We want a folding film camera for people who hike and travel and like big negatives, but won't carry a bag for them. It has to live in a coat pocket: closed, no more than 150 x 100 x 50 mm over everything that sticks out, and no more than 600 g. It takes ordinary 120 roll film (ISO 732) and makes twelve square pictures of 56 x 56 mm. The glass is settled: an 80 mm f/3.5 objective in three groups, 24, 19.6 and 19.1 mm across, and the front group has a focal length of 30 mm. We need focus from infinity to 1.2 m and speeds from 1 second to 1/250.

It should open ready to shoot with one hand, in one movement, and a 20 N push on the open lens mustn't fold it. Nobody should have to watch the film while winding between pictures. Winding stops by itself, with 2 to 8 mm between pictures, and the camera counts them and won't let you expose the same one twice. People will try to wind past the stop, so a twist of 0.3 N m there must do no harm. The release should need under 15 N and under 4 mm. A film may sit in the camera for weeks, also in full sun, without fogging.

It needs a 1/4-20 tripod thread and an ISO 518 accessory shoe that carries a 150 g flash. We plan 20,000 a year, and each should cost us about 180 euros to make, glass and shutter included. How you make it and where you buy is up to you.

**Design reasoning**

**What has to fit in 50 mm**

An 80 mm objective needs its shutter's seat about 71 mm in front of the film, and the lens stands almost 19 mm beyond that. The pocket allows 50 mm in all, so the lens has to travel. I set the travel at 54 mm.

Two loads matter outside the pocket: 20 N on the open lens, and 0.3 N m on a winding control that is locked. The rest is small forces and tight positions.

**Getting the lens out in one movement**

A telescoping tube is the simple idea. Open, it must span 69 mm from the gate wall to the shutter's seat. Even in the full 50 mm of depth it has about 20 mm to fold into, so it needs four sections before any overlap, and each joint is a light leak and a source of play. A bellows on a hand-drawn carriage folds well, but the user must open a door and then pull the lens out.

So a bellows goes between two sets of struts, above and below it, and springs erect them. Each set has a rear link, a front link, a base strut and a guide link. The thumb frees a catch, a spring swings the front door open, and slots in the door draw the lens plate out. A small tension spring on each rear link helps the knee straighten.

By its pin centres the open knee is within about 0.1 degree of straight, and the front link then rests against a rivet. A push on the lens runs along the links and has almost no lever to fold them. Pressing a button on each front link breaks the knees for closing.

The door spring is 1.2 mm wire in 35 coils of 4.6 mm mean diameter: 206,000 × 1.2⁴ / (64 × 4.6 × 35) = 41 N mm per radian. Wound 290 degrees with the door shut it gives 210 N mm. Open, at 200 degrees, it still gives 145, which loads the pins to one side and takes up their play.

The links are flat 0.91 mm stainless spring steel, so the same four blanks serve above and below. That saves four sets of tools.

**Shutter and focus**

A shutter of our own would need its own works and adjustment. A bought size 00 leaf shutter with iris covers 1 second to 1/300 and saves that work, though its price is still to be asked. The glasses sit in three threaded aluminium cells. The rear glass goes in from behind and seats on its front face. A lip behind it, open to 17.5 mm and 66 mm from the film, would pass 66 / 17.5 = f/3.8 at best. At f/3.5 the light is 66 / 3.5 = 18.9 mm wide there, which leaves the 19.1 mm glass no ledge.

Moving the whole lens to focus would put a slide into the strut system. The front group alone needs only 30² / 1,200 = 0.75 mm for 1.2 m. A thread of 1 mm pitch turned 320 degrees gives 0.89 mm.

**Measuring film, not spool turns**

Counting turns of the take-up spool fails. On the 12 mm core one turn draws 38 mm of film, and near the 25 mm flange up to 79 mm. The film therefore turns a knurled roller of 3.9 mm. A pinion of 10 teeth drives a wheel of 50, so one turn of the wheel is 5 × π × 3.9 = 61.3 mm: a 56 mm picture and a 5.3 mm gap.

That wheel drives a cam through a friction clutch. After one turn a stop lever drops into the cam's notch, and its pawl locks a ratchet under the winding knob. The knob drives the ratchet directly through a hexagon. At 0.3 N m the pawl sees about 300 / 6.5 = 46 N, so the lever is of C45, which can be hardened, and the ratchet of sintered steel.

The ratchet has 16 slots, each 1.3 mm wide. With 32, their pitch at the 5.9 mm root radius would be 1.16 mm and no tooth would be left. The price is that the pawl may have to wait for the next slot.

Pressing the release lifts the stop lever. A count slide springs under it, holds it up and blocks the button. Winding turns the cam, which pushes the slide home again. The slide's strokes also step a twelve-position dial.

For leader and trailer a rear lever holds the pawl clear. The first picture is found by the number on the backing paper, through a red window with a blind.

**One button for shutter and film stop**

The shutter swings out with the front while the button stays on the body. The button's slide therefore ends in a foot close to the door's hinge, where it rocks a lever carried in the door, and that lever turns the shutter's trigger. With the front folded, the upper base strut lies under a step of the slide and blocks the button. The stroke is 3.2 mm, ended by the button meeting the top plate.

**A body that is open above and below**

The body is die-cast aluminium A380. Zinc would cast as well, but at 2.4 times the density in the largest piece. Milling from solid would spend the cost aim on chips.

The bellows well widens toward its open front, so the die's front half can form it. It is open above and below too, where two 0.91 mm steel plates close it and carry the strut pins and the hinge rod. The wall round the gate is 1.5 mm thick, and the gate has 3 degrees of draft, widening toward the film. The rails are milled after casting. They leave a channel 0.35 mm deep for 0.24 mm of film and paper, under a sprung pressure plate.

The back is drawn from 0.61 mm steel. It laps a groove round the body and lies under the overhanging plates, so light has to turn corners. The top cover is drawn brass, only 0.46 mm thick, so the shoe's screws pass through it into two posts riveted in the top plate.

**Processes at 20,000 a year**

- Plates, links, levers and slides are blanked, with pivots reamed where play counts. Bends need radii and reliefs.
- The cam wheel, dial, rear lever and latch housing are zinc die castings, without undercuts. The ratchet is sintered in two levels.
- Knob, shaft, rollers and cells are turned. Rivets are headed from wire and set at assembly.
- The bellows is pleated hot in two halves, which lap along the sides.
- Shutter, glass, standard screws, dowels, washers and spools are bought.

**Order of assembly**

Bushes, latch pins and rollers go into the body first, then the wind shaft. The front is built as a unit: lens plate, shutter, bellows, cells, struts, door. It slides into the well from the front. The back is built and laid on swung open. The two plates follow with their pins riveted in; the stop lever is held lifted while the top plate passes the release slide. The hinge rod goes through both plates and is riveted. Latch, ratchet, cover, knob and shoe close the camera, and infinity is set last.

**Check against the brief**

- Closed size: met, 132 x 87 x 45 mm over latch, button and catch tab, where 150 x 100 x 50 is allowed.
- Mass: met, about 480 g of 600.
- 120 film, 56 mm pictures: met; the gate is 56.0 mm, and 56.2 on the film's side. Whether twelve fit on a roll depends on the gaps below.
- f/3.5: missed, and still to be tested with the glass fitted. The front cell is clear to 23 mm, just over 80 / 3.5 = 22.9, and behind the rear glass nothing cuts into the 18.9 mm of light. But the shutter opens to only 17.4 mm. The front group narrows the light to about 22.9 × (1 - 7 / 30) = 17.6 mm at the middle glass, 7 mm behind it, and at the rear glass it is 18.9 mm wide again. Halfway, at the shutter, that makes about 18.2 mm, so the shutter passes about 3.5 × 18.2 / 17.4 = f/3.7. The rear glass's seat, open to 18.5 mm, would by itself pass about 3.5 × 18.9 / 18.5 = f/3.6. Both must be checked against the lens maker's ray data; if these bear the estimate out, a larger shutter is needed, which costs room and money, and the seat must open to 18.9 mm, which leaves the glass to be held by the glue round its rim.
- Speeds: met by the bought shutter, with 1/300 for the 1/250 asked. Focus to 1.2 m: met, with 0.89 mm of travel for 0.75.
- One-handed opening and the 20 N push: to be tested.
- Gaps of 2 to 8 mm: missed. The measured gap is 5.3 mm, but waiting for a slot can add up to π × 25 / 16 = 4.9 mm, so single gaps reach about 10 mm. The stop lever also has about 14 degrees of play in the cam's notch, which can shorten a gap by 61.3 × 14 / 360 = 2.4 mm. That makes 7.3 mm of scatter where 6 is allowed, so before release the notch must be narrowed and the measuring roller made thinner, and both settled with real film. The slots alone take 4.9 mm, so the lever may keep at most 1.1 mm of play, or 6 degrees, less whatever the roller's tolerance and slipping film take.
- Counting and the double-exposure lock: to be tested. The stop lever clears the slide's ledge by only about 0.5 mm, before play is counted. That play must be summed first, and if it takes too much, the release's ramp made higher and its stroke longer by as much, still under 4 mm.
- Twist of 0.3 N m: to be tested.
- Release: travel met at 3.2 mm, under the 4 allowed. Force to be tested; I estimate 7.6 N at the end of the stroke, against 15.
- Fogging: to be tested.
- Tripod thread and shoe: met; the bush is threaded 1/4-20, and the slot is 18.7 mm wide for the nominal 18.6 of ISO 518. The 150 g flash: to be tested.
- Cost: not costed, so the 180 euros stay open. The bought shutter, the shared links and the cast body are meant to serve it; pieces and assembly must be priced at 20,000 a year.

The changes named above are not yet in the model: it still has the 17.4 mm shutter, the 18.5 mm seat, the wide notch and the 3.9 mm measuring roller.

Two weak spots remain. By bare pin centres the lens plate stands an estimated 0.4 degree out of square, and I rely on the door spring to take up play and correct it. Uncorrected, it puts the focus 28 × tan 0.4° = 0.2 mm out at the picture's edge, so the tilt must be measured on open cameras, and the guide link's length changed if it stays. The counter's opening has no pane, so dust can enter the cover; one has to be added before release.

design.py (build123d, millimetres) builds the pieces and their assembly, and ends with product, the parts list, where each made piece names the folder of its shop programs. Its other words: bodies: what moves as one, the first standing still; joins: how the copies of a body hold; joints: a tree, each at 0 in the pose drawn; after: joints that move first; flexible: thin and springy; stops: copies that meet at the end of a range; loops: pins that close a linkage; couples: gears, screws, belts and cables; followers: pushed along until they touch; springs: their two ends; order: each copy with the way it comes from, and how far; show: about six seconds of the product at work; pushed: stays until it is moved on; slings: cloth or cord fast to two bodies; bends: pressed aside as the other moves; in_place: wound, tied or threaded where it sits; yearly: how many are made in a year; spec: the ratings, loads, sizes and flows of such a product; turn: leaves its place by turning; aside: pushed off its place meanwhile; tolerances: datums, sizes and fits that matter, by piece. Part 1 of 3:

FILE: design.py
"""Folding 6x6 roll-film camera, closed. The lens looks along +y."""
from itertools import pairwise
from math import acos, asin, atan2, cos, degrees, dist, pi, radians, sin, tan

from build123d import *


# Sheet
T = 0.91  # plates, struts, levers and front door
THIN, FOIL, LEAF = 0.61, 0.46, 0.3
LEATHER, CLOTH = 0.5, 0.25
LEAF_FREE = 3  # leaf springs are bent so many degrees further than they sit, which preloads them
PRESS = 0.015  # interference of small press fits

# Body; heights count from the lens axis
WIDTH, CORNER = 124, 12
DEPTH, FRONT_CORNER, BODY_HALF = 33, 8, 61.3
HALF = 35.7
HEAD = 0.25  # height of a rivet's head
MID = HEAD + T + HALF
DECK = MID + HALF + T
SEAM, REBATE = 22, 34.65  # where the back ends, and the groove for its rim
GATE, FILM_Y, FILM_T, RAIL_Y, FLOOR = 56, 3.85, 0.24, 3.5, (4.3, 5.8)  # 6x6 frame on 120 film
FILM_W, RAILS, RAIL_HALF = 62.7, (28.6, 31.55, 32.8), 31  # the backing paper of ISO 732 runs between the outer rails
WELL, RIM, DRAFT, CHAMBER_DRAFT, GATE_DRAFT = 31.1, 38.6, 1.5, 1, 3
SPOOL, SPOOL_HALF = (47.5, 15), 32.85  # 120 spool
WIND = (-SPOOL[0], SPOOL[1])
SPOOL_SEATS = [(WIND, -1), (SPOOL, -1), (SPOOL, 1)]  # sprung cones below and above
SPOOL_BORE, CONE_Z, CONE_D, CONE_IN = 5.15, 34.15, 8.8, 0.75  # a cone's foot, and how far it enters the spool
ROLLER, ROLLER_D, ROLLER_END, ROLLER_KNURL = (35, 5.8), 3.9, 33.4, (28.4, 31)  # knurled bands grip the film's edges
ROLLERS, JOURNAL_D, JOURNAL_HOLE, KNURL_HOLE = [(-ROLLER[0], ROLLER[1]), ROLLER], 2.55, 2.6, 4.4  # they run in the top plate; the body's hole passes the knurl
TRIPOD, TRIPOD_D, TRIPOD_DEPTH, TRIPOD_BOSS = (-37.4, 30.6), 7.8, 6.5, 11.6
PLATE_SCREWS, SINK_D = [(s * x, y) for s in (-1, 1) for x, y in ((38.8, 4.1), (54, 28.2))], 2.6
BUSH_D, NECK_D, SHAFT_D, STEM_D, SQUARE, KEY_T, KNOB_LIFT = 12, 7.2, 6, 3.9, 3, 2.1, 1.8
DOWEL_HOLE, CATCH_D, CATCH_HOLE = 1.98, 2.5, 2.48  # for ISO 2338 pins of 2 m6, and the door's of 2.5 m6

# Back
PANEL, BEAD, BACK_HALF = 32.7, 33.5, 35.5
BAND_Z, BAND_W, BAND_DEPTH = 21.3, 2.4, 0.4
WINDOW_X, WINDOW_D, WINDOW_HOLE = -3.9, 14, 11.5
RING_X, RING_D, INLAY_D, RIDGES = 19.6, 12.3, 8.2, 24
BLIND_TURN, PEG_R, WAVE_GAP = 36, 4.7, 0.6
BACK_PIN = (63.06, 24.8)
LATCH_X, LATCH_BASE_T, LATCH_T, LATCH_Y, LATCH_Z = -64.8, 2.28, 1.9, (9.5, 21.6), (-34.6, 32.4)
LATCH_LIFT, LATCH_STUD, LATCH_PIN, LATCH_POCKET = 2.2, (16.6, 14), (25, 24), (-9, 4)
LEAF_X, LEAF_Z, LEAF_SINK = 34, 29.5, 0.35  # the pressure springs' rivets

# Top; heights count from the top plate
COVER_W, COVER_Y, COVER_R, BEVEL = 120, (2, 31), 10, 1.6
LOW, TOP, HUMP = 2.8, 9.2, 12.5
KNOB_D, KNOB_Z, KNOB_GROOVE, KNOB_TEETH, KNOB_MODULE = 26.4, (3.2, 9.7), (5.4, 6.9), 86, 0.3  # teeth of the finest hob
KNOB_NECK = 0.75
EYE, EYE_D, EYE_BARREL = (-25.3, 6.3), 8.7, 7.6
TAB_SLOT = (0.4, 5.3, 1.3, 2.9)
SHOE_X, SHOE_Y, SHOE_SLOT, SHOE_BASE = -4.6, (5, 23), (18.6, 2), 1.1  # ISO 518 accessory shoe
COVER_POSTS = [(SHOE_X, 11), (SHOE_X, 20.2)]
COVER_BOSSES, COVER_SINK = [(-56.8, 16.5, LOW), (56.2, 16.5, TOP)], 2.4  # a screw at each end of the cover
BUTTON, BUTTON_D, BUTTON_TOP, STROKE = (27.1, 25), 6.4, 13.5, 3.2
TANG, BUTTON_SCREW = 0.97, 10.8  # a set screw holds the button on the tang of the release slide
LEVER, LEVER_L, LEVER_DROOP, LEVER_TURN = (16.8, 3.85), 16, 4.5, 45

# Film stop and double-exposure lock, drawn wound and ready
# The release lifts the stop lever; the count slide springs left, holds it up, steps the dial and blocks the release.
# Winding turns the cam, which pushes the slide back; after one turn the lever falls into the notch and locks the ratchet.
# For loading, the rear lever holds the pawl clear while the lug still catches the notch: the clutch slips and the cam waits at frame 1.
LAYER, WAVE = 0.35, 0.5  # levers lie on washers; fitted height of a friction washer
MODULE, PINION_TEETH, WHEEL_TEETH, SHIFT, BACKLASH, PINION_L, PINION_Z, MESH = 0.4, 10, 50, 0.3, 0.06, 2, 0.1, 58
CAM_R, LAND_R, NOTCH_R, FLAT_R, CAM_Z, HUB_D, HUB_L = 5.5, 4.8, 3.9, 2.75, (0.3, 1.45), 3.97, 3.1
WHEEL_BORE, CAM_BORE = 4, 2.2  # reamed, so that the gears keep their centres
RATCHET_R, RATCHET_ROOT, RATCHET_TOP, RATCHET_TEETH, HEXAGON = 7, 5.9, 2, 16, 10.3
CLICK_T, CLICK_W, CLICK_Y, CLICK_RIVETS = 0.76, 0.92, 9.7, [(-18.5, 8.9), (-14.8, 8.9)]
STOP_PIVOT, STOP_TIP, STOP_EYE, STOP_ARM, ARM_RISE = (0, 25), (29.7, 17.4), (12.1, 7.8), 3.2, 2.2
LOADING, LATCHED, LIFTED = 1.8, 4, 5  # degrees of the stop lever: on the crank, on the count slide, under the pressed release
COUNT_GUIDES, COUNT_POST, COUNT_TRAVEL, OVERRUN, TAB_X = [(-14, 15.6), (18.4, 9.5)], (28.6, 7.4), 2.4, 0.35, 3.9
PRONG, FLAG_Z = (14.9, 19.4, 21.4), 1.6  # the release slide's prong: tip of its ramp, the sides of its post, underside of its flag
DIAL, DIAL_D, DIAL_Z, FRAMES, STAR, STAR_PHASE = (40.5, 16), 14, (1.65, 7.8), 12, (2.4, 4.4), 13
PALLET_R, PALLET_ARM = 0.15, 8.9  # the pallets' corners count from the dial's axis; each bevel turns the star, and the flank behind it holds it
PALLETS = [[(-2.8, 1.1, PALLET_R), (-3.5, 3.1, PALLET_R), (-6.3, 4.1), (-8.8, 3.1), (-6.3, 2.3)], [(5.3, 0, PALLET_R), (6.1, -1.8, PALLET_R), (PALLET_ARM, -1.8), (PALLET_ARM, 0)]]
SPRING_L, SPRING_HOLE = 11, 1.1

# Folding front: the pins of one strut set, folded
# Open, knee and guide link stand at dead centre, and the door spring loads every pin to one side, so that the lens has no play.
# The guide link is 0.1 longer than the bare geometry asks, for the play that is so taken up.
HINGE, REAR_PIN, KNEE, FRONT_PIN = (30, 36.5), (-10, 8.7), (14, 11.9), (-26.1, 21)
BASE_TIP, GUIDE_PIN, GUIDE_TIP, DOOR_PIN = (-21.5, 9.5), (22.8, 8.7), (-6.1, 17.4), (19, 36.2)
SPUR, ANCHOR, KNEE_BUTTON = (-4.6, 12.2), (-30.2, 12.2), 29
TRAVEL, SWING = 54, 86.4
PIN_D, TAIL_D, STUD_TAIL, EYE_W = 2.15, 1.5, 2.5, 5
PIN_HOLE, TAIL_HOLE = PIN_D + 0.1, TAIL_D + 0.05
STRUT_HOLE = 2.2  # reamed
ROD_D, TUBE_D, TUBE_BORE = 2.1, 3, 2.2  # the hinge rod runs through both plates
SPACER, STRUT_GAP = 0.6, 0.65
LEVELS = [HALF - i * (T + STRUT_GAP) for i in (1, 2, 3, 4)]  # rear link and door, front link, base strut and guide link, lens plate
SEAT, DOOR_Y = 21.1, 41.2  # the shutter's seat and the inside of the door
KEY_R, KEY_D = 17.5, 2  # the shutter's locating pin
CATCH_PIVOT, CATCH_GUIDE, CATCH_PIN, CATCH_TURN = (-12, -20.1), (-25.5, -19.3), (34.85, -22.55), 7
TRIP_PIVOT, SPRING_ARM = (6, 22), 6.6

# Bellows, in half widths; where the top has a ridge the sides have a valley, so that the corners fold
REAR_FRAME, FRONT_FRAME, FRONT_OPENING, LAP = 30.5, 19.3, 14.5, 5
FOLDS, FOLD_MEAN, FOLD_STEP, FOLD_DEPTH = 16, 27.7, 0.61, 5.2

ON, UNDER = (Align.CENTER, Align.CENTER, Align.MIN), (Align.CENTER, Align.CENTER, Align.MAX)
CUT = Mode.SUBTRACT


def polar(r, angle, centre=(0, 0)):
    return centre[0] + r * cos(radians(angle)), centre[1] + r * sin(radians(angle))


def bearing(a, b):
    return degrees(atan2(b[1] - a[1], b[0] - a[0]))


def turned_about(point, centre, angle):
    return polar(dist(point, centre), bearing(centre, point) + angle, centre)


CAM = polar(MODULE * (PINION_TEETH + WHEEL_TEETH) / 2, MESH, (-ROLLER[0], ROLLER[1]))
CATCH_ANCHOR = (CATCH_PIVOT[0] + SPRING_L, CATCH_PIVOT[1] - SPRING_ARM)
TRIP_ANCHOR = (TRIP_PIVOT[0] - SPRING_L, TRIP_PIVOT[1] + SPRING_ARM)
DOOR_RIVETS, DOOR_POSTS = [CATCH_PIVOT, CATCH_GUIDE, TRIP_PIVOT], [CATCH_ANCHOR, TRIP_ANCHOR]
SLOT_END = turned_about((DOOR_PIN[0], DOOR_PIN[1] + TRAVEL), HINGE, 90)
BUTTON_PIN = polar(KNEE_BUTTON, bearing(KNEE, FRONT_PIN), KNEE)

# Turned and headed pieces: half sections as (diameter, height)
POST_L, GROOVE = 4.1, (1.3, 0.7, 1.5)  # length of a pivot pin; diameter and heights of a spring post's groove
ROLLER_SECTION = [(0, -HALF + 0.1), (1.65, -HALF + 0.1), (1.95, -HALF + 0.25), (1.95, -ROLLER_END), (ROLLER_D, -ROLLER_END), (ROLLER_D, HALF - 0.1), (JOURNAL_D, HALF - 0.1),
                  (JOURNAL_D, HALF + T + PINION_Z), (2 + PRESS, HALF + T + PINION_Z), (2 + PRESS, HALF + 2.9), (1.6, HALF + 3.1), (0, HALF + 3.1)]
KEY_TOP, SPRING_SEAT, HUB_TOP, SCREW_SEAT = 32.9, (36, 40.4), 5.6, 7.9  # of the spool's key, the knob's spring, the ratchet's hub and the knob's screw
SHAFT_SECTION = [(0, 31.55), (9.4, 31.55), (10, 31.85), (10, KEY_TOP), (SHAFT_D - 0.05, KEY_TOP), (SHAFT_D - 0.05, SPRING_SEAT[0]), (STEM_D, SPRING_SEAT[0]), (STEM_D, 44.4), (2, 44.4), (2, 39.8), (1.6, 39.8), (1.6, 38.9), (0, 38.4)]
BUSH_SECTION = [(10.4, KEY_TOP), (10.9, KEY_TOP), (BUSH_D + 0.03, 33.5), (BUSH_D + 0.03, HALF), (NECK_D, HALF), (NECK_D, 41.1), (4, 41.1), (4, SPRING_SEAT[1]), (SHAFT_D, SPRING_SEAT[1]), (SHAFT_D, KEY_TOP + KNOB_LIFT), (10.4, KEY_TOP + KNOB_LIFT)]
TRIPOD_SECTION = [(6.35, 0), (TRIPOD_D + PRESS, 0), (TRIPOD_D + PRESS, 3.5), (TRIPOD_D - 0.15, 3.7), (TRIPOD_D - 0.15, TRIPOD_DEPTH - 0.1), (6.35, TRIPOD_DEPTH - 0.1)]  # 1/4-20 UNC tripod thread; knurled on the smaller diameter
KNOB_SECTION = [(SQUARE, HUB_TOP), (10.2, HUB_TOP), (10.2, KNOB_Z[0]), (KNOB_D, KNOB_Z[0]), (KNOB_D, KNOB_Z[1] - 0.5), (KNOB_D - 2, KNOB_Z[1]), (5, KNOB_Z[1]), (5, SCREW_SEAT), (SQUARE, SCREW_SEAT)]
BUTTON_SECTION = [(5.1, STROKE), (BUTTON_D, STROKE), (BUTTON_D, BUTTON_TOP - 0.3), (BUTTON_D - 0.6, BUTTON_TOP), (0, BUTTON_TOP), (0, 12), (2.8, 12), (2.8, 8.4), (5.1, 8.4)]
EYEPIECE_SECTION = [(6.2, -3.6), (EYE_BARREL - 0.04, -3.6), (EYE_BARREL - 0.04, 0), (EYE_D, 0), (EYE_D, 0.3), (EYE_D - 0.4, 0.5), (6.8, 0.5), (6.8, -0.3), (5, -0.3), (5, -1.2), (6.2, -1.2)]
# Heights from the shutter's seat; size 00 shutter: M25x0.5 mount, M22.5x0.5 cell threads
MOUNT_D, CELL_D = 25, 22.5
FOCUS_D, FOCUS_PITCH, FOCUS_TURN = 28, 1, 320  # a front lens of 30 mm focal length moves 0.9 mm from infinity to 1 m
COLLAR_D, COLLAR_Z, SET_SCREWS = (26, 31), (15.5, 17.1, 18.7), (75, 195, 315)  # infinity is set by turning the cell in its collar
STOP_R, TRACK_W, TRACK = 17.1, 3.175, (362 - FOCUS_TURN, 358)  # the track of the focus stop pin
TICKS, TICK_R, TICK_W, TICK_DEPTH = [-FOCUS_TURN * i / 6 for i in range(7)], (13.8, 14.8), 0.794, 0.15  # distance scale
BELLOWS_FRONT, SPIGOT_D, NOTCH = -T - CLOTH - FOIL, 27.4, (1.587, 0.8)  # the ring's spigot bears on the lens plate, its flange on the bellows' frame
RETAINER_SECTION = [(MOUNT_D, BELLOWS_FRONT - 2.6), (29.2, BELLOWS_FRONT - 2.6), (30, BELLOWS_FRONT - 2.2), (30, BELLOWS_FRONT), (SPIGOT_D, BELLOWS_FRONT), (SPIGOT_D, -T), (MOUNT_D, -T)]
REAR_CELL_SECTION = [(19.1, -6), (23.8, -6), (23.8, -4.5), (21.7, -4.5), (21.7, -0.7), (CELL_D, -0.7), (CELL_D, 1), (21.7, 1.4), (18.5, 1.4), (18.5, -0.78), (19.1, -0.78)]  # the glass seats on its front face, so that no lip cuts the light behind it
MIDDLE_CELL_SECTION = [(18, 6.3), (21.7, 6.3), (CELL_D, 6.7), (CELL_D, 9.2), (21.7, 9.2), (21.7, 10.5), (30.6, 10.5), (30.6, 15.35), (FOCUS_D, 15.35), (FOCUS_D, 12.5), (28.2, 12.5), (28.2, 11.2), (19.6, 11.2), (19.6, 8.5), (18, 8.5)]
FRONT_CELL_SECTION = [(24, 11.5), (27.2, 11.5), (FOCUS_D, 11.9), (FOCUS_D, COLLAR_Z[0]), (COLLAR_D[0] - 0.05, COLLAR_Z[0]), (COLLAR_D[0] - 0.05, COLLAR_Z[2]), (23, COLLAR_Z[2]), (23, 14.6), (24, 14.6)]
COLLAR_SECTION = [(COLLAR_D[0], COLLAR_Z[0]), (34.7, COLLAR_Z[0]), (34.7, COLLAR_Z[1]), (COLLAR_D[1], COLLAR_Z[1]), (COLLAR_D[1], COLLAR_Z[2]), (COLLAR_D[0], COLLAR_Z[2])]


def bar(points, width, mode=Mode.ADD):
    """A round-ended bar through the points."""
    for a, b in pairwise(points):
        SlotArc(Edge.make_line(a, b), width, mode=mode)


def discs(points, d, mode=CUT):
    with Locations(*points):
        Circle(d / 2, mode=mode)


def patch(x0, x1, y0, y1, radius=0, mode=Mode.ADD):
    with Locations(((x0 + x1) / 2, (y0 + y1) / 2)):
        size = abs(x1 - x0), abs(y1 - y0)
        RectangleRounded(*size, radius, mode=mode) if radius else Rectangle(*size, mode=mode)


def outline(*corners, mode=Mode.ADD):
    """A polygon; a third number rounds its corner."""
    face = Face(Wire.make_polygon([corner[:2] for corner in corners]))
    for corner in corners:
        if len(corner) == 3:
            face = face.fillet_2d(corner[2], [face.vertices().sort_by_distance((*corner[:2], 0))[0]])
    add(face, mode=mode)


def mirrored(*corners):
    return [*corners, *[(-x, *rest) for x, *rest in reversed(corners)]]


def strip(path, t, radius):
    """The section of a bent sheet about its middle line."""
    left, right = [], []
    headings = [bearing(a, b) for a, b in pairwise(path)]
    for point, before, after in zip(path, headings[:1] + headings, headings + headings[-1:]):
        turn = (after - before + 180) % 360 - 180
        reach = t / 2 / cos(radians(turn / 2))
        left.append((*polar(reach, before + turn / 2 + 90, point), *[radius + t * (turn < 0)] * (turn != 0)))
        right.append((*polar(reach, before + turn / 2 - 90, point), *[radius + t * (turn > 0)] * (turn != 0)))
    outline(*left, *reversed(right))


def gear(teeth, shift, phase):
    """Involute teeth of 20 degrees, the first at the angle phase."""
    pitch = MODULE * teeth / 2
    base, root, tip = pitch * cos(radians(20)), pitch + MODULE * (shift - 1.25), pitch + MODULE * (shift + 1)

    def half(r):
        roll = acos(min(base / r, 1))
        return degrees((pi / 2 + 2 * shift * tan(radians(20)) - BACKLASH / MODULE) / teeth + tan(radians(20)) - radians(20) - tan(roll) + roll)

    radii = [root, max(base, root + 0.2), pitch, (pitch + tip) / 2, tip]
    flanks = [(r, -half(r)) for r in radii] + [(r, half(r)) for r in reversed(radii)]
    outline(*[polar(r, phase + 360 * i / teeth + angle) for i in range(teeth) for r, angle in flanks])


def revolved(section):
    with BuildPart() as part:
        with BuildSketch(Plane.XZ):
            outline(*[(d / 2, z, *rest) for d, z, *rest in section])
        revolve(axis=Axis.Z)
    return part.part


def rod(d, z0, z1, at=(0, 0), mode=Mode.ADD):
    with Locations((*at, (z0 + z1) / 2)):
        Cylinder(d / 2, abs(z1 - z0), mode=mode)


def countersink(at, z, way=1, d=SINK_D):
    """For a JCIS 10-70 M1.6 screw in the face at z."""
    with Locations(Location((*at, z), (90 - 90 * way, 0, 0))):
        Cone(0.9, d / 2, d / 2 - 0.9, align=UNDER, mode=CUT)


def hexagon(across, radius, mode=Mode.ADD):
    outline(*[(*polar(across / 2 / cos(radians(30)), 60 * i), radius) for i in range(6)], mode=mode)


# ---- Body

def make_chambers():
    """The room behind the gate: two spool chambers and the film channel."""
    lean = tan(radians(CHAMBER_DRAFT))
    with BuildPart() as room:
        with BuildSketch():
            outline(*mirrored((32.8, FLOOR[0], 1), (33.5, 31.4, 1.5), (59.1, 31.4, 9), (59.4, SEAM - 2), (70, SEAM - 2), (70, -5)))
        extrude(amount=HALF, both=True)
        with BuildSketch(Plane.YZ):
            outline((-5, 33.8), (35, 33.8 - 40 * lean), (35, 40 * lean - 33.8), (-5, -33.8))
        extrude(amount=70, both=True, mode=Mode.INTERSECT)
        with BuildSketch(Plane.XY.offset(-HALF)):  # boss of the tripod bush
            outline((-32, 21.5), (-35.5, 19.6), (-46, 27), (-46.3, 32), (-32, 32))
            discs([WIND], 25.7)
        extrude(amount=TRIPOD_DEPTH + 3.8, mode=CUT)
    return room.part


def make_well():
    with BuildPart() as room:
        with BuildSketch():
            outline(*mirrored((WELL, FLOOR[1], 0.8), (WELL + 40 * tan(radians(DRAFT)), FLOOR[1] + 40)))
        extrude(amount=HALF + 1, both=True)
    return room.part


def make_spring_window(at, side):
    """Open only behind the spool's flange; the spring's foot lies in a blind step, which traps the light."""
    x, y = at
    with BuildPart() as room:
        with BuildSketch(Plane.XY.offset(side * HALF)):
            patch(x - 3.9, x + 3.9, y - 3.8, y + 8.5, 0.5)
            discs([at], CONE_D + 0.8, Mode.ADD)
        extrude(amount=-side * 2.95)
        with BuildSketch(Plane.XY.offset(side * HALF)):
            patch(x - 3.9, x + 3.9, y, y + 15.3, 0.5)
        extrude(amount=-side * 1.1)
    return room.part

def make_body_casting(stock=0):
    with BuildPart() as body:
        with BuildSketch():
            outline(*mirrored((BODY_HALF, DEPTH, FRONT_CORNER), (BODY_HALF, SEAM + 0.2), (59.4, SEAM + 0.2), (58.2, 2.5, 9.5)))
            outline((-35, DEPTH - 1), (-35, DEPTH), (-33.7, DEPTH, 0.5), (-33.5, RIM), (-31, RIM), (-31, DEPTH - 1))
        extrude(amount=HALF, both=True)
        with BuildSketch():  # what the back laps
            outline(*mirrored((60.65, SEAM + 0.2), (59.6, 1.3, 10.5)))
        extrude(amount=REBATE, both=True)
        with BuildSketch():  # ribs shut the ends of the back's hollow rims against light
            for s in (-1, 1):
                patch(s * BODY_HALF, s * WIDTH / 2, SEAM + 0.2, SEAM + 1.1)
        extrude(amount=HALF, both=True)
        with BuildSketch():  # room for the hinge leaf
            patch(BODY_HALF, WIDTH, SEAM, DEPTH)
        extrude(amount=PANEL - 0.3, both=True, mode=CUT)
        with Locations((*TRIPOD, -HALF)):
            add(revolved([(0, 0), (TRIPOD_BOSS, 0), (TRIPOD_BOSS, TRIPOD_DEPTH + 1.8), (0, TRIPOD_DEPTH + 3)]))
        add([make_chambers(), make_well()], mode=CUT)
        with BuildSketch(Plane.XZ.offset(-FLOOR[1])):  # ledges keep the rear links on their pins
            for s in (-1, 1):
                patch(REAR_PIN[0] - 2.5, REAR_PIN[0] + 2.5, s * (LEVELS[0] - 2), s * LEVELS[0])
        extrude(amount=FLOOR[1] - REAR_PIN[1] - 1.8, taper=DRAFT)
        for x, y, top in COVER_BOSSES:  # they pass through the top plate
            with Locations((x, y, HALF)):
                Cone(1.95, 1.7, T + top - FOIL, align=ON)
        rod(3.4, HALF - 0.6, HALF, DIAL, CUT)  # room for a rivet
        with BuildSketch(Plane.YZ):  # film rails inside, pressure plate rails outside
            for s in (-1, 1):
                inner, outer = (FILM_Y, RAIL_Y) if not stock else (RAIL_Y - stock,) * 2
                outline((FLOOR[0], s * RAILS[0]), (inner, s * RAILS[0]), (inner, s * RAILS[1]), *[(outer, s * RAILS[1])] * (not stock), (outer, s * RAILS[2]), (FLOOR[0], s * RAILS[2]))
        extrude(amount=RAIL_HALF, both=True)
        with BuildSketch(Plane.XZ.offset(-FLOOR[1])):  # the gate widens toward the film
            RectangleRounded(GATE, GATE, 0.8)
        extrude(amount=FLOOR[1] - FLOOR[0], taper=-GATE_DRAFT, mode=CUT)
        add([make_spring_window(*seat) for seat in SPOOL_SEATS], mode=CUT)
    return body.part

# Holes of the body: M1.6 threads as (x, y, side, height of the face, depth), bores as (x, y, side, diameter, depth)
BODY_TAPS = [(*at, s, HALF, 3.6) for at in PLATE_SCREWS for s in (-1, 1)] + [(x, y, 1, HALF + T + top - FOIL, 2.9) for x, y, top in COVER_BOSSES]
TAP_RUN = 1.6  # the tap drill goes so much deeper
BODY_BORES = [(*WIND, 1, BUSH_D, 3.2), (*TRIPOD, -1, TRIPOD_D, TRIPOD_DEPTH)]
BODY_BORES += [(*at, side, d, 3) for at in ROLLERS for side, d in ((1, KNURL_HOLE), (-1, 2))]
BODY_PINS = [((-BODY_HALF, LATCH_PIN[0], s * LATCH_PIN[1]), DOWEL_HOLE) for s in (-1, 1)] + [((-33.7, *CATCH_PIN), CATCH_HOLE)]


def make_body():
    with BuildPart() as body:
        add(make_body_casting())
        for x, y, side, face, depth in BODY_TAPS:
            rod(1.6, side * face, side * (face - depth), (x, y), CUT)
            rod(1.25, side * face, side * (face - depth - TAP_RUN), (x, y), CUT)
        for x, y, side, d, depth in BODY_BORES:
            rod(d, side * HALF, side * (HALF - depth), (x, y), CUT)
        rod(TRIPOD_D - 0.2, -HALF, TRIPOD_DEPTH + 0.5 - HALF, TRIPOD, CUT)
        for at, d in BODY_PINS:
            with Locations(at):
                Cylinder(d / 2, 7, rotation=(0, 90, 0), mode=CUT)
    return body.part


def plate_outline():
    outline(*mirrored((33.5, 39.3, 2), (33.5, DEPTH, 1), (61.4, DEPTH, FRONT_CORNER), (61.4, 0.5, CORNER - 0.5)))
    bar([(58, BACK_PIN[1]), BACK_PIN], 4.4)
    discs([REAR_PIN, ANCHOR, BACK_PIN], TAIL_HOLE)
    discs([HINGE], ROD_D + 0.05)
    discs(PLATE_SCREWS, 1.8)


def make_top_plate():
    with BuildPart() as plate:
        with BuildSketch():
            plate_outline()
            discs([CAM, DIAL, STOP_PIVOT, *COUNT_GUIDES], TAIL_HOLE)
            discs(ROLLERS, JOURNAL_HOLE)
            discs([boss[:2] for boss in COVER_BOSSES], 4.1)
            discs(COVER_POSTS, STUD_TAIL + 0.05)
            discs(CLICK_RIVETS, 1.65)
            discs([WIND], NECK_D + 0.5)
            patch(BUTTON[0] - 1.03, BUTTON[0] + 1.03, BUTTON[1] - 1.58, BUTTON[1] + 1.58, mode=CUT)
            patch(BUTTON[0] - 1.03, BUTTON[0] + 1.03, PRONG[0] - 0.2, PRONG[2] + 0.08, mode=CUT)
        extrude(amount=-T)
        for at in PLATE_SCREWS:
            countersink(at, 0)
    return plate.part


def make_bottom_plate():
    with BuildPart() as plate:
        with BuildSketch():
            plate_outline()
            discs([TRIPOD], TRIPOD_BOSS + 0.2, Mode.ADD)
            discs([TRIPOD], 6.7)
        extrude(amount=-T)
        for at in PLATE_SCREWS:
            countersink(at, -T, -1)
    return plate.part


def make_front_covering(notched=False):
    with BuildPart() as covering:
        with BuildSketch(Plane.XZ):
            RectangleRounded(18.6, 2 * PANEL, 1)
            if notched:  # for the tripod boss
                patch(0.3, 12, -HALF, TRIPOD_DEPTH + 3 - HALF, 1, CUT)
        extrude(amount=-LEATHER)
    return covering.part


def make_notched_covering():
    return make_front_covering(notched=True)


def make_spool_spring():
    """It is bent LEAF_FREE further than drawn, and presses its cone into the spool with 2.4 N."""
    low, high = -HALF + LEAF / 2, -CONE_Z - LEAF / 2
    with BuildPart() as spring:
        with BuildSketch(Plane.YZ):
            strip([(-3, high), (3, high), (12, low), (15, low)], LEAF, 4 * LEAF)
        extrude(amount=3.4, both=True)
        rod(STUD_TAIL + 0.05, -HALF, -SPOOL_HALF, mode=CUT)
    return spring.part


def staked(tail, grip, *section):
    """The section of a pin whose tail is set behind a sheet."""
    return [(0, -grip - HEAD), (tail + 0.6, -grip - HEAD), (tail + 0.9, -grip), (tail, -grip), (tail, 0), *section]


def shouldered(length):
    """The section of a rivet with a shoulder of that length; its head is domed, so that a passing link rides over it."""
    z = length + 0.05
    return staked(TAIL_D, T, (PIN_D, 0), (PIN_D, z), (3.4, z), (3.4, z + 0.1), (1.8, z + 0.3), (0, z + 0.3))


RIVET_SECTION = shouldered(T + LAYER)
STRUT_RIVET_SECTION, LONG_RIVET_SECTION, DOOR_RIVET_SECTION = [shouldered(n * (T + STRUT_GAP)) for n in (1, 2, 3)]
LEAF_RIVET_SECTION = staked(TAIL_D, THIN + LEAF - LEAF_SINK, (TAIL_D + 2 * LEAF_SINK, LEAF_SINK), (0, LEAF_SINK))
SPRING_POST_SECTION = staked(TAIL_D, T, (2.1, 0), (2.1, GROOVE[1]), GROOVE[:2], GROOVE[::2], (2.1, GROOVE[2]), (2.1, 1.9), (0, 1.9))
PIN_SECTION = staked(TAIL_D, T, (PIN_D, 0), (PIN_D, POST_L - 0.25), (PIN_D - 0.4, POST_L), (0, POST_L))
STRUT_PIN_SECTION = staked(TAIL_D, T, (4, 0), (4, SPACER), (PIN_D, SPACER), (PIN_D, SPACER + 0.85), (PIN_D - 0.2, SPACER + 0.95), (0, SPACER + 0.95))
KNEE_BUTTON_SECTION = staked(TAIL_D, T, (4, 0), (4, 1.3), (3.2, 1.6), (0, 1.6))
CONE_H = CONE_Z - SPOOL_HALF  # the flange of a spool that is pushed in or pulled out rides over the cone
SPOOL_PIN_SECTION = staked(STUD_TAIL, LEAF, (CONE_D, 0), (CONE_D, 0.1), (SPOOL_BORE - 0.1, CONE_H), (2.7, CONE_H + CONE_IN), (0, CONE_H + CONE_IN))
ROD_SECTION = staked(ROD_D, 2 * (HALF + T), (ROD_D + 0.9, 0), (ROD_D + 0.6, HEAD), (0, HEAD))
TUBE_L, SLEEVE_L = 2 * LEVELS[2] - 0.1, LEVELS[0] - LEVELS[2] - T - 0.1
POST_SECTION = staked(STUD_TAIL, T, (4, 0), (4, TOP - FOIL), (2.2, TOP - FOIL), (1.6, TOP - FOIL - 0.3), (1.6, 4.2), (1.25, 4.2), (1.25, 3.4), (0, 3))


def make_rivet():
    return revolved(RIVET_SECTION)


def make_strut_rivet():
    return revolved(STRUT_RIVET_SECTION)


def make_long_rivet():
    return revolved(LONG_RIVET_SECTION)


def make_door_rivet():
    return revolved(DOOR_RIVET_SECTION)


def make_leaf_rivet():
    return revolved(LEAF_RIVET_SECTION)


def make_spring_post():
    return revolved(SPRING_POST_SECTION)


def make_pivot_pin():
    return revolved(PIN_SECTION)


def make_strut_pin():
    return revolved(STRUT_PIN_SECTION)


def make_knee_button():
    return revolved(KNEE_BUTTON_SECTION)


def make_hinge_rod():
    return revolved(ROD_SECTION)


def make_hinge_tube():
    """Between the base struts; it carries the door spring."""
    return tube(TUBE_D, (TUBE_D - TUBE_BORE) / 2, TUBE_L)


def make_hinge_sleeve():
    """Between a base strut and the door."""
    return tube(TUBE_D, (TUBE_D - TUBE_BORE) / 2, SLEEVE_L)


def make_spool_pin():
    return revolved(SPOOL_PIN_SECTION)


def make_cover_post():
    return revolved(POST_SECTION)


def make_roller():
    return revolved(ROLLER_SECTION)


def make_tripod_bush():
    return revolved(TRIPOD_SECTION)


# ---- Back

def back_form(inset, half):
    """The solid under a face of the back that lies inset from its rim."""
    with BuildPart() as form:
        with BuildSketch():
            outline(*mirrored((WIDTH / 2 - inset, 40), (WIDTH / 2 - inset, inset, CORNER - inset)))
        extrude(amount=half, both=True)
    return form.part


def bands(inset):
    with BuildPart() as cutter:
        with BuildSketch(Plane.YZ):
            for z in (-BAND_Z, BAND_Z):
                w = BAND_W / 2 + 0.25 * inset
                outline((inset - 0.6, z - w - 1), (inset + BAND_DEPTH, z - w), (inset + BAND_DEPTH, z + w), (inset - 0.6, z + w + 1))
        extrude(amount=WIDTH / 2, both=True)
    return cutter.part


def back_skin(inset):
    with BuildPart() as skin:
        for s in (-1, 1):  # raised rims
            with Locations((0, 0, s * (BACK_HALF - inset + PANEL + 0.4 * inset) / 2)):
                rim = back_form(inset, (BACK_HALF - PANEL - 1.4 * inset) / 2)
                inner, outer = [[e for e in face.edges() if e.center().Y < 39] for face in rim.faces().filter_by(Plane.XY).sort_by(Axis.Z)[::s]]
                rim = rim.chamfer(LEATHER, None, inner)
                add(rim.fillet(1.5 - inset, [e for e in rim.faces().sort_by(Axis.Z)[::s][-1].edges() if e.center().Y < 39]))
        add(back_form(LEATHER + inset, BEAD))
        add(bands(LEATHER + inset), mode=CUT)
    return skin.part


def peg_slot(mode=CUT):
    SlotArc(Edge.make_three_point_arc(*[polar(PEG_R, BLIND_TURN * i / 2, (RING_X, 0)) for i in range(3)]), 1.3, mode=mode)


def make_back():
    with BuildPart() as back:
        add(back_skin(0))
        add([back_skin(THIN), back_form(2.2, HALF)], mode=CUT)
        split(bisect_by=Plane.XZ.offset(-SEAM))
        with BuildSketch(Plane.XZ):
            discs([(WINDOW_X, 0)], WINDOW_HOLE, Mode.ADD)
            discs([(RING_X, 0)], 3.2, Mode.ADD)
            peg_slot(Mode.ADD)
            discs([(LEAF_X, -LEAF_Z), (LEAF_X, LEAF_Z)], TAIL_HOLE, Mode.ADD)
        extrude(amount=-3, mode=CUT)
        with Locations((LEAF_X, LEATHER, -LEAF_Z), (LEAF_X, LEATHER, LEAF_Z)):
            Cone(TAIL_D / 2, TAIL_D / 2 + LEAF_SINK, LEAF_SINK, rotation=(90, 0, 0), align=UNDER, mode=CUT)
    return back.part


def make_back_covering():
    with BuildPart() as covering:
        add(back_form(0, PANEL).cut(bands(0)))
        add(back_form(LEATHER, HALF).cut(bands(LEATHER)), mode=CUT)
        split(bisect_by=Plane.XZ.offset(-7.5))
        with BuildSketch(Plane.XZ):
            discs([(WINDOW_X, 0)], WINDOW_D + 0.3, Mode.ADD)
            discs([(RING_X, 0)], RING_D + 0.4, Mode.ADD)
        extrude(amount=-3, mode=CUT)
    return covering.part


def make_red_window():
    return revolved([(0, -THIN), (WINDOW_HOLE - 0.1, -THIN), (WINDOW_HOLE - 0.1, 0), (WINDOW_D, 0), (WINDOW_D - 0.1, 1.1, 0.6), (11.4, 1.1, 0.4), (10, 0.5, 0.8), (0, 0.5)])


def make_blind_ring(unset=False):
    seat = -THIN - WAVE_GAP
    with BuildPart() as ring:
        add(revolved([(0, seat), (3.1, seat), (3.1, 0), (RING_D, 0), (RING_D - 0.1, 1.8, 0.3), (INLAY_D + 0.1, 1.8), (INLAY_D, 1.2), (0, 1.2)]))
        with Locations((0, 0, 1.95)), PolarLocations((RING_D + INLAY_D) / 4, RIDGES):
            Box(2.6, 0.7, 0.7, rotation=(45, 0, 0), mode=CUT)
        rod(1.2, 0, -0.55, (PEG_R, 0))  # stop peg
        with Locations((0, 0, seat)):
            Box(2.1, 2.1, LEAF + 1.09 * unset, align=UNDER)
        if not unset:
            rod(3.2, seat - LEAF, seat - LEAF - 0.6)
    return ring.part


def make_ring_inlay():
    with BuildPart() as inlay:
        rod(INLAY_D - 0.1, 0, LEATHER)
    return inlay.part


def make_blind():
    with BuildPart() as blind:
        with BuildSketch():
            bar([(0, 0), (WINDOW_X - RING_X, 0)], 8)
            discs([(WINDOW_X - RING_X, 0)], 15, Mode.ADD)
            Rectangle(2.15, 2.15, mode=CUT)
        extrude(amount=-LEAF)
    return blind.part


def make_pressure_plate():
    with BuildPart() as plate:
        with BuildSketch(Plane.XZ):
            RectangleRounded(2 * RAIL_HALF, 2 * RAILS[2], 3)
            discs([(WINDOW_X, 0)], 10)
        extrude(amount=THIN)
    return plate.part


def make_pressure_spring():
    """Its right foot is riveted, its left foot slides, and its tongue presses the film onto the measuring roller.

    Free, each bend is LEAF_FREE sharper, and the bow stands 0.9 higher than drawn."""
    low, high, tongue = LEATHER + THIN + LEAF / 2, RAIL_Y - THIN - LEAF / 2, FILM_Y - FILM_T - LEAF / 2
    with BuildPart() as spring:
        with BuildSketch():
            strip([(LEAF_X + 2.5, low), *mirrored((22, low), (4, high)), (-30.5, 1.9), (-33.8, tongue), (-36.5, tongue)], LEAF, 3)
        extrude(amount=2.5, both=True)
        with Locations((LEAF_X, low)):
            Cylinder(TAIL_HOLE / 2, 1, rotation=(90, 0, 0), mode=CUT)
    return spring.part


def make_hinge_leaf():
    inner = PIN_HOLE / 2
    with BuildPart() as leaf:
        with BuildSketch():
            Circle(inner + FOIL)
            Circle(inner, mode=CUT)
            patch(-3, 0, -3, 0, mode=CUT)
            patch(-0.5, 0, -inner - FOIL, -inner)
            patch(-inner - FOIL, -inner, -0.9, 0)
        extrude(amount=HALF - 0.2, both=True)
        with BuildSketch():
            patch(-inner - FOIL, -inner, -11.8, 0)
        extrude(amount=PANEL - 0.5, both=True)
    return leaf.part


def make_latch_base():
    y, z = LATCH_STUD
    with BuildPart() as base:
        with BuildSketch(Plane.YZ.offset(LEATHER - WIDTH / 2)):
            patch(CORNER, LATCH_Y[1], 0.3 - PANEL, PANEL - 0.3, 1)
            discs([(y, -z), (y, z)], 1.6)
        extrude(amount=-LATCH_BASE_T)
    return base.part


def make_latch_housing():
    """Its z runs outward from the latch base, its y upward and its x to the rear."""
    front, rear, (y, z) = -LATCH_Y[1], -LATCH_Y[0], LATCH_STUD
    with BuildPart() as housing:
        with BuildSketch():
            patch(front, rear, *LATCH_Z)
        extrude(amount=2.9)
        fillet(housing.faces().sort_by(Axis.Z)[-1].edges(), 0.7)
        with BuildSketch(Plane.XZ):
            patch(front + 1.2, rear - 0.9, -1, 2.05, 0.3)
        extrude(amount=HALF, both=True, mode=CUT)
        with BuildSketch():
            for hook in (-LATCH_PIN[1], LATCH_PIN[1]):
                patch(front - 1, front + 2, hook + 0.8, hook + 4.1 + LATCH_LIFT)
        extrude(amount=2.05, mode=CUT)
        with BuildSketch():
            discs([(-y, -z), (-y, z)], 3.2, Mode.ADD)
            patch(-y - 0.9, 0.9 - y, LATCH_POCKET[1], 6)  # seat of the spring
        extrude(amount=2.1)
        for at in ((-y, -z), (-y, z)):
            rod(1.8, 0, 2.9, at, CUT)
            countersink(at, 2.9)
    return housing.part


def make_latch_bar():
    y, bend, rear, front, (stud_y, stud_z) = LATCH_PIN[0], 36.15, LATCH_Y[0] + 1.1, LATCH_Y[1] - 1.4, LATCH_STUD
    with BuildPart() as latch:
        with BuildSketch(Plane.YZ.offset(LATCH_X)):
            outline((rear, -36.7, 1.5), (front, -36.7, 1.5), (front, LATCH_Z[1]), (stud_y, bend - 1.5), (stud_y, bend), (rear, bend))
            for z in (-LATCH_PIN[1], LATCH_PIN[1]):  # hooks with ramps
                outline((20, z + 1.05), (y + 1.2, z + 1.05), (y + 1.2, z - 0.6), (y + 2.05, z - 0.6), (y + 4.55, z + 1.9), (y + 4.55, z + 3.8, 1), (20, z + 3.8))
            for z in (-stud_z, stud_z):
                bar([(stud_y, z - 0.05), (stud_y, z - LATCH_LIFT + 0.05)], 3.3, CUT)
            patch(stud_y - 1.05, stud_y + 1.05, LATCH_POCKET[0], 6.3, mode=CUT)
        extrude(amount=LATCH_T / 2, both=True)
        with BuildSketch(Plane.XZ.offset(-rear)):
            strip([(LATCH_X, bend - 1), (LATCH_X, bend + LATCH_T), (-60.95, bend + LATCH_T)], LATCH_T, LATCH_T / 2)
        extrude(amount=rear - stud_y)
    return latch.part


# ---- Top

def cover_form(inset):
    plan = (-COVER_W / 2 + inset, COVER_W / 2 - inset, COVER_Y[0] + inset, COVER_Y[1] - inset, COVER_R - inset)
    left, slant = -38.9 + inset, 0.41 * inset
    with BuildPart() as form:
        with BuildSketch(Plane.XZ):
            outline((left, -2), (left, 5.1 - slant, 2.6 - inset), (-31.5 + slant, HUMP - inset, 2.6 - inset), (-18.3 - slant, HUMP - inset, 2.6 - inset), (-15.6 - slant, TOP - inset, 0.7 + inset), (70, TOP - inset), (70, -2))
        extrude(amount=-DEPTH)
        with BuildSketch(Plane.XY.offset(-2)):
            patch(*plan)
        extrude(amount=20, mode=Mode.INTERSECT)
        walls = form.faces().filter_by(lambda f: abs(f.normal_at().Z) < 1e-6 and f.center().X > left + 1)
        chamfer([e for e in walls.edges() if e.center().Z > 0 and e.center().X > left + 1e-3 and e.bounding_box().size.Z < 8 or abs(e.center().X - left) < 1e-3], BEVEL - 0.59 * inset)
        rod(KNOB_D + 0.8 + 2 * inset, -2, 20, WIND, CUT)
        with BuildSketch(Plane.XY.offset(-2)):
            patch(*plan)
        low = extrude(amount=LOW + 2 - inset, mode=Mode.PRIVATE)
        add(low.fillet(1.1 - inset, low.faces().sort_by(Axis.Z)[-1].edges()))
    return form.part


COVER_HOLES = [(WIND, 14), (BUTTON, BUTTON_D + 0.15), (polar(5.9, 0, DIAL), 3.5), *[(at, 1.8) for at in COVER_POSTS]]
REAR_HOLES = [(EYE, EYE_BARREL), (LEVER, 4.1)]
FINDER_WINDOW = (EYE[0] - 3.8, EYE[0] + 3.8, EYE[1] - 3.8, EYE[1] + 3.8)

def make_top_cover():
    with BuildPart() as cover:
        add(cover_form(0))
        add(cover_form(FOIL), mode=CUT)
        split(bisect_by=Plane.XY.offset(0.1))
        for at, d in COVER_HOLES:
            rod(d, 1, HUMP, at, CUT)
        for x, y, top in COVER_BOSSES:
            rod(1.8, 1, HUMP, (x, y), CUT)
            countersink((x, y), top, d=COVER_SINK)
        with BuildSketch(Plane.XZ):
            for at, d in REAR_HOLES:
                discs([at], d, Mode.ADD)
            patch(*TAB_SLOT)
        extrude(amount=-3, mode=CUT)
        with BuildSketch(Plane.XZ.offset(-DEPTH)):
            patch(*FINDER_WINDOW, 0.5)
        extrude(amount=3, mode=CUT)
    return cover.part


def shoe_section():
    slot, high = SHOE_SLOT[0] / 2 + 0.05, SHOE_BASE + SHOE_SLOT[1]
    return mirrored((7.5, 0), (7.6, 0.5), (8.3, 0.5), (8.4, 0), (10.6, 0), (10.6, high + 0.7), (10.2, high + 1.1), (6.3, high + 1.1), (6.3, high), (slot, high), (slot, SHOE_BASE))


def make_shoe():
    with BuildPart() as shoe:
        with BuildSketch(Plane.XZ.offset(-SHOE_Y[0])):
            outline(*shoe_section())
        extrude(amount=SHOE_Y[0] - SHOE_Y[1])
        for _, y in COVER_POSTS:
            rod(1.8, 0, SHOE_BASE, (0, y), CUT)
        countersink((0, COVER_POSTS[0][1]), SHOE_BASE)
    return shoe.part


def make_wind_knob():
    with BuildPart() as knob:
        add(revolved(KNOB_SECTION))
        with BuildSketch():
            Circle(KNOB_D)
            tooth = ((2.25, -0.38), (0, -0.12), (0, 0.12), (2.25, 0.38))  # depth in modules, place in pitches
            outline(*[polar(KNOB_D / 2 - KNOB_MODULE * depth, 360 * (i + place) / KNOB_TEETH) for i in range(KNOB_TEETH) for depth, place in tooth], mode=CUT)
            Rectangle(SQUARE + 0.04, SQUARE + 0.04)
        extrude(amount=KNOB_Z[1], mode=CUT)
        add(Pos(Z=KNOB_GROOVE[0]) * tube(KNOB_D + 2, 1 + KNOB_NECK, KNOB_GROOVE[1] - KNOB_GROOVE[0]), mode=CUT)
        with BuildSketch():  # slides on the ratchet's hub
            hexagon(*KNOB_SOCKET)
        extrude(amount=HUB_TOP, mode=CUT)
    return knob.part


SQUARE_Z, KNOB_SOCKET = HALF + T + HUB_TOP, (HEXAGON + 0.1, 1.6)

def make_wind_shaft():
    with BuildPart() as shaft:
        add(revolved(SHAFT_SECTION))
        for z, amount, size in ((KEY_TOP, -2, (12, KEY_T)), (SQUARE_Z, 10, (SQUARE, SQUARE))):  # the spool's key, the knob's square
            with BuildSketch(Plane.XY.offset(z)):
                Circle(6)
                Rectangle(*size, mode=CUT)
            extrude(amount=amount, mode=CUT)
    return shaft.part


def make_wind_bush():
    return revolved(BUSH_SECTION)


def make_release_button():
    with BuildPart() as button:
        add(revolved(BUTTON_SECTION))
        with Locations((0, BUTTON_D / 2, BUTTON_SCREW)):
            Cylinder(0.8, BUTTON_D, rotation=(90, 0, 0), mode=CUT)
    return button.part


def make_eyepiece():
    return revolved(EYEPIECE_SECTION)


def make_finder_mask():
    with BuildPart() as mask:
        with BuildSketch():
            Circle(3.05)
            Rectangle(3.2, 3.2, mode=CUT)
        extrude(amount=-LEAF)
    return mask.part


def make_rear_lever():
    with BuildPart() as lever:
        with BuildSketch():
            patch(0, LEVER_L, -2.6, 2.6, 0.9)
        extrude(amount=1.2)
        chamfer(lever.faces().sort_by(Axis.Z)[-1].edges(), 0.35)
        add(revolved([(0, -0.1), (7, -0.1), (7, 0), (6.9, 2, 0.4), (5.5, 2), (5.4, 1.3), (0, 1.3)]))
        with Locations((LEVER_L - 2.6, 0, 1.15)), GridLocations(0, 1.25, 1, 3):
            Cylinder(0.48, 3.3, rotation=(0, 90, 0))
        Box(2.85, 2.85, 4, rotation=(0, 0, LEVER_DROOP), mode=CUT)
    return lever.part


SCREW_SECTION = [(0, -4.2), (1.25, -4.2), (1.6, -4), (1.6, -1.3), (1.15, -1.3), (1.15, 0), (5.2, 0), (5.2, 0.8), (2, 1.25), (0, 1.25)]
SCREW_HOLES = [polar(1.1, angle) for angle in (22, 202)]


def make_two_hole_screw():
    with BuildPart() as screw:
        add(revolved(SCREW_SECTION))
        for at in SCREW_HOLES:
            rod(0.7, 0.5, 2, at, CUT)
    return screw.part


# ---- Film stop

CRANK_SQUARE = WAVE + FOIL + 1.25


def make_crank(cast=False):
    """Its z runs outward from the friction washer inside the cover's rear wall."""
    lobe = LEVER[0] - STOP_EYE[0] - STOP_ARM / 2 + (STOP_PIVOT[1] - 4.8) * sin(radians(LOADING))
    roof = TOP - BEVEL - 0.41 * FOIL + WAVE - LEVER[1]
    with BuildPart() as crank:
        with BuildSketch():
            Circle(3)
            outline(polar(3, 186), *[polar(lobe, 187 - LEVER_TURN + angle) for angle in (7, 0, -7)], polar(3, 98))  # holds the pawl clear
            bar([(0, 0), polar(5.6, degrees(asin((roof - 0.75) / 5.6)) - LEVER_TURN)], 1.4)  # stops on the cover
        extrude(amount=-2.7)
        rod(4, 0, WAVE + FOIL)
        Box(2.8, 2.8, CRANK_SQUARE, align=ON)
        if not cast:
            rod(1.6, -3, 3, mode=CUT)
    return crank.part


def make_pinion():
    with BuildPart() as pinion:
        with BuildSketch():
            gear(PINION_TEETH, SHIFT, 0)
            Circle(1, mode=CUT)
        extrude(amount=PINION_L)
    return pinion.part


def make_gear_wheel():
    with BuildPart() as wheel:
        with BuildSketch():
            gear(WHEEL_TEETH, -SHIFT, 0)
            Circle(WHEEL_BORE / 2, mode=CUT)
        extrude(amount=THIN)
    return wheel.part


def make_cam_wheel(unset=False, bore=CAM_BORE):
    """Its flat lets the count slide fall and its crest pushes it home; the stop lever rides on land and crest into the notch."""
    rim, front, wall = CAM_Z[1] + THIN + WAVE, -1, 1.5
    off = (LAND_R - FLAT_R) / (1 + sin(radians(20)))

    def edge(x):
        return polar(CAM_R, degrees(acos(x / CAM_R)))

    with BuildPart() as cam:
        with BuildSketch(Plane.XY.offset(CAM_Z[0])):
            with BuildLine():
                flat = Line((FLAT_R, polar(off, 250)[1]), edge(FLAT_R))
                RadiusArc(flat @ 1, edge(wall), -CAM_R)
                Polyline(edge(wall), (wall, NOTCH_R - 0.3), (front, NOTCH_R - 0.1), edge(front))
                RadiusArc(edge(front), polar(CAM_R, 120), -CAM_R)
                Line(polar(CAM_R, 120), polar(LAND_R, 149))
                RadiusArc(polar(LAND_R, 149), polar(LAND_R, 250), -LAND_R)
                RadiusArc(polar(LAND_R, 250), flat @ 0, off - LAND_R)
            make_face()
        extrude(amount=CAM_Z[1] - CAM_Z[0])
        rod(HUB_D, 0.05, HUB_L + 0.55 * unset)
        if not unset:  # riveted over the clutch washer
            rod(5.2, rim, HUB_L)
        rod(bore, 0, 4, mode=CUT)
    return cam.part


def make_counter_dial():
    step, (low, top) = 360 / FRAMES, DIAL_Z
    with BuildPart() as dial:
        add(revolved([(0, low), (DIAL_D, low), (DIAL_D - 0.3, top), (10, top), (9.5, HUB_L, 0.4), (0, HUB_L)]))
        with BuildSketch(Plane.XY.offset(0.05)):
            outline(*[polar(r, STAR_PHASE + step * i + angle) for i in range(FRAMES) for r, angle in ((STAR[0], 0), (STAR[1], 1), (STAR[1], 4))])
        extrude(amount=low - 0.05)
        with Locations((0, 0, top)), PolarLocations(5.9, FRAMES):
            Box(1.3, 0.35, 0.35, rotation=(45, 0, 0), mode=CUT)
        rod(PIN_HOLE, 0, 4, mode=CUT)
    return dial.part


def make_ratchet():
    with BuildPart() as ratchet:
        with BuildSketch(Plane.XY.offset(0.05)):
            Circle(RATCHET_R)
            with PolarLocations(RATCHET_ROOT + 1, RATCHET_TEETH):
                Rectangle(2, 1.3, mode=CUT)
        extrude(amount=RATCHET_TOP - 0.05)
        with BuildSketch(Plane.XY.offset(RATCHET_TOP)):
            hexagon(HEXAGON, 1.7)
        extrude(amount=HUB_TOP - RATCHET_TOP)
        rod(NECK_D + 0.1, 0, HUB_TOP, mode=CUT)
    return ratchet.part


def make_click():
    """A springy strut: the teeth push it aside when winding, and butt against its end when running back."""
    inner, outer, foot = CLICK_Y + CLICK_W / 2, CLICK_Y - CLICK_W / 2, CLICK_RIVETS[0][0]
    with BuildPart() as click:
        with BuildSketch():
            outline((WIND[0] + 4, inner), (WIND[0] + 4.9, outer), (foot - 3.2, outer), (foot, outer - 2.4), (foot, inner + 1), (foot - 3.2, inner))
            bar(CLICK_RIVETS, 4.8)
            discs(CLICK_RIVETS, 1.65)
        extrude(amount=CLICK_T)
    return click.part


def make_stop_lever():
    y, arm_x, root = STOP_PIVOT[1], STOP_EYE[0], polar(-9, LATCHED, STOP_TIP)
    end = y - 0.5  # lifted, the pawl's end clears the cover
    with BuildPart() as lever:
        with BuildSketch():
            bar([(WIND[0] + 1, end), STOP_PIVOT, (root[0], root[1] - 1.3)], 3)
            discs([STOP_PIVOT], EYE_W, Mode.ADD)
            outline((WIND[0] - 0.5, end), (WIND[0] - 0.5, WIND[1] + 6), (WIND[0] + 0.5, WIND[1] + 6), (WIND[0] + 0.5, y - 2.6), (WIND[0] + 3, y))  # pawl
            outline((CAM[0] - 2.4, y - 1), (CAM[0] - 0.6, y - 3), (CAM[0] - 0.6, CAM[1] + NOTCH_R), (CAM[0] + 0.6, CAM[1] + NOTCH_R), (CAM[0] + 0.6, y - 3), (CAM[0] + 2.4, y - 1))  # lug
            outline(root, STOP_TIP, turned_about(STOP_TIP, STOP_PIVOT, -5.9), (root[0], root[1] - 2.8))  # tail, for the release and the count slide
            patch(arm_x - STOP_ARM / 2, arm_x + STOP_ARM / 2, 17, 20)
            discs([STOP_PIVOT], PIN_HOLE)
        extrude(amount=T)
        with BuildSketch(Plane.YZ.offset(arm_x)):  # the arm rises over the count slide to the crank
            strip([(17, T / 2), (16, T / 2), (12.8, T / 2 + ARM_RISE), (3.9, T / 2 + ARM_RISE)], T, 1.4)
        extrude(amount=STOP_ARM / 2, both=True)
        rod(SPRING_HOLE, 0, 4, STOP_EYE, CUT)
    return lever.part
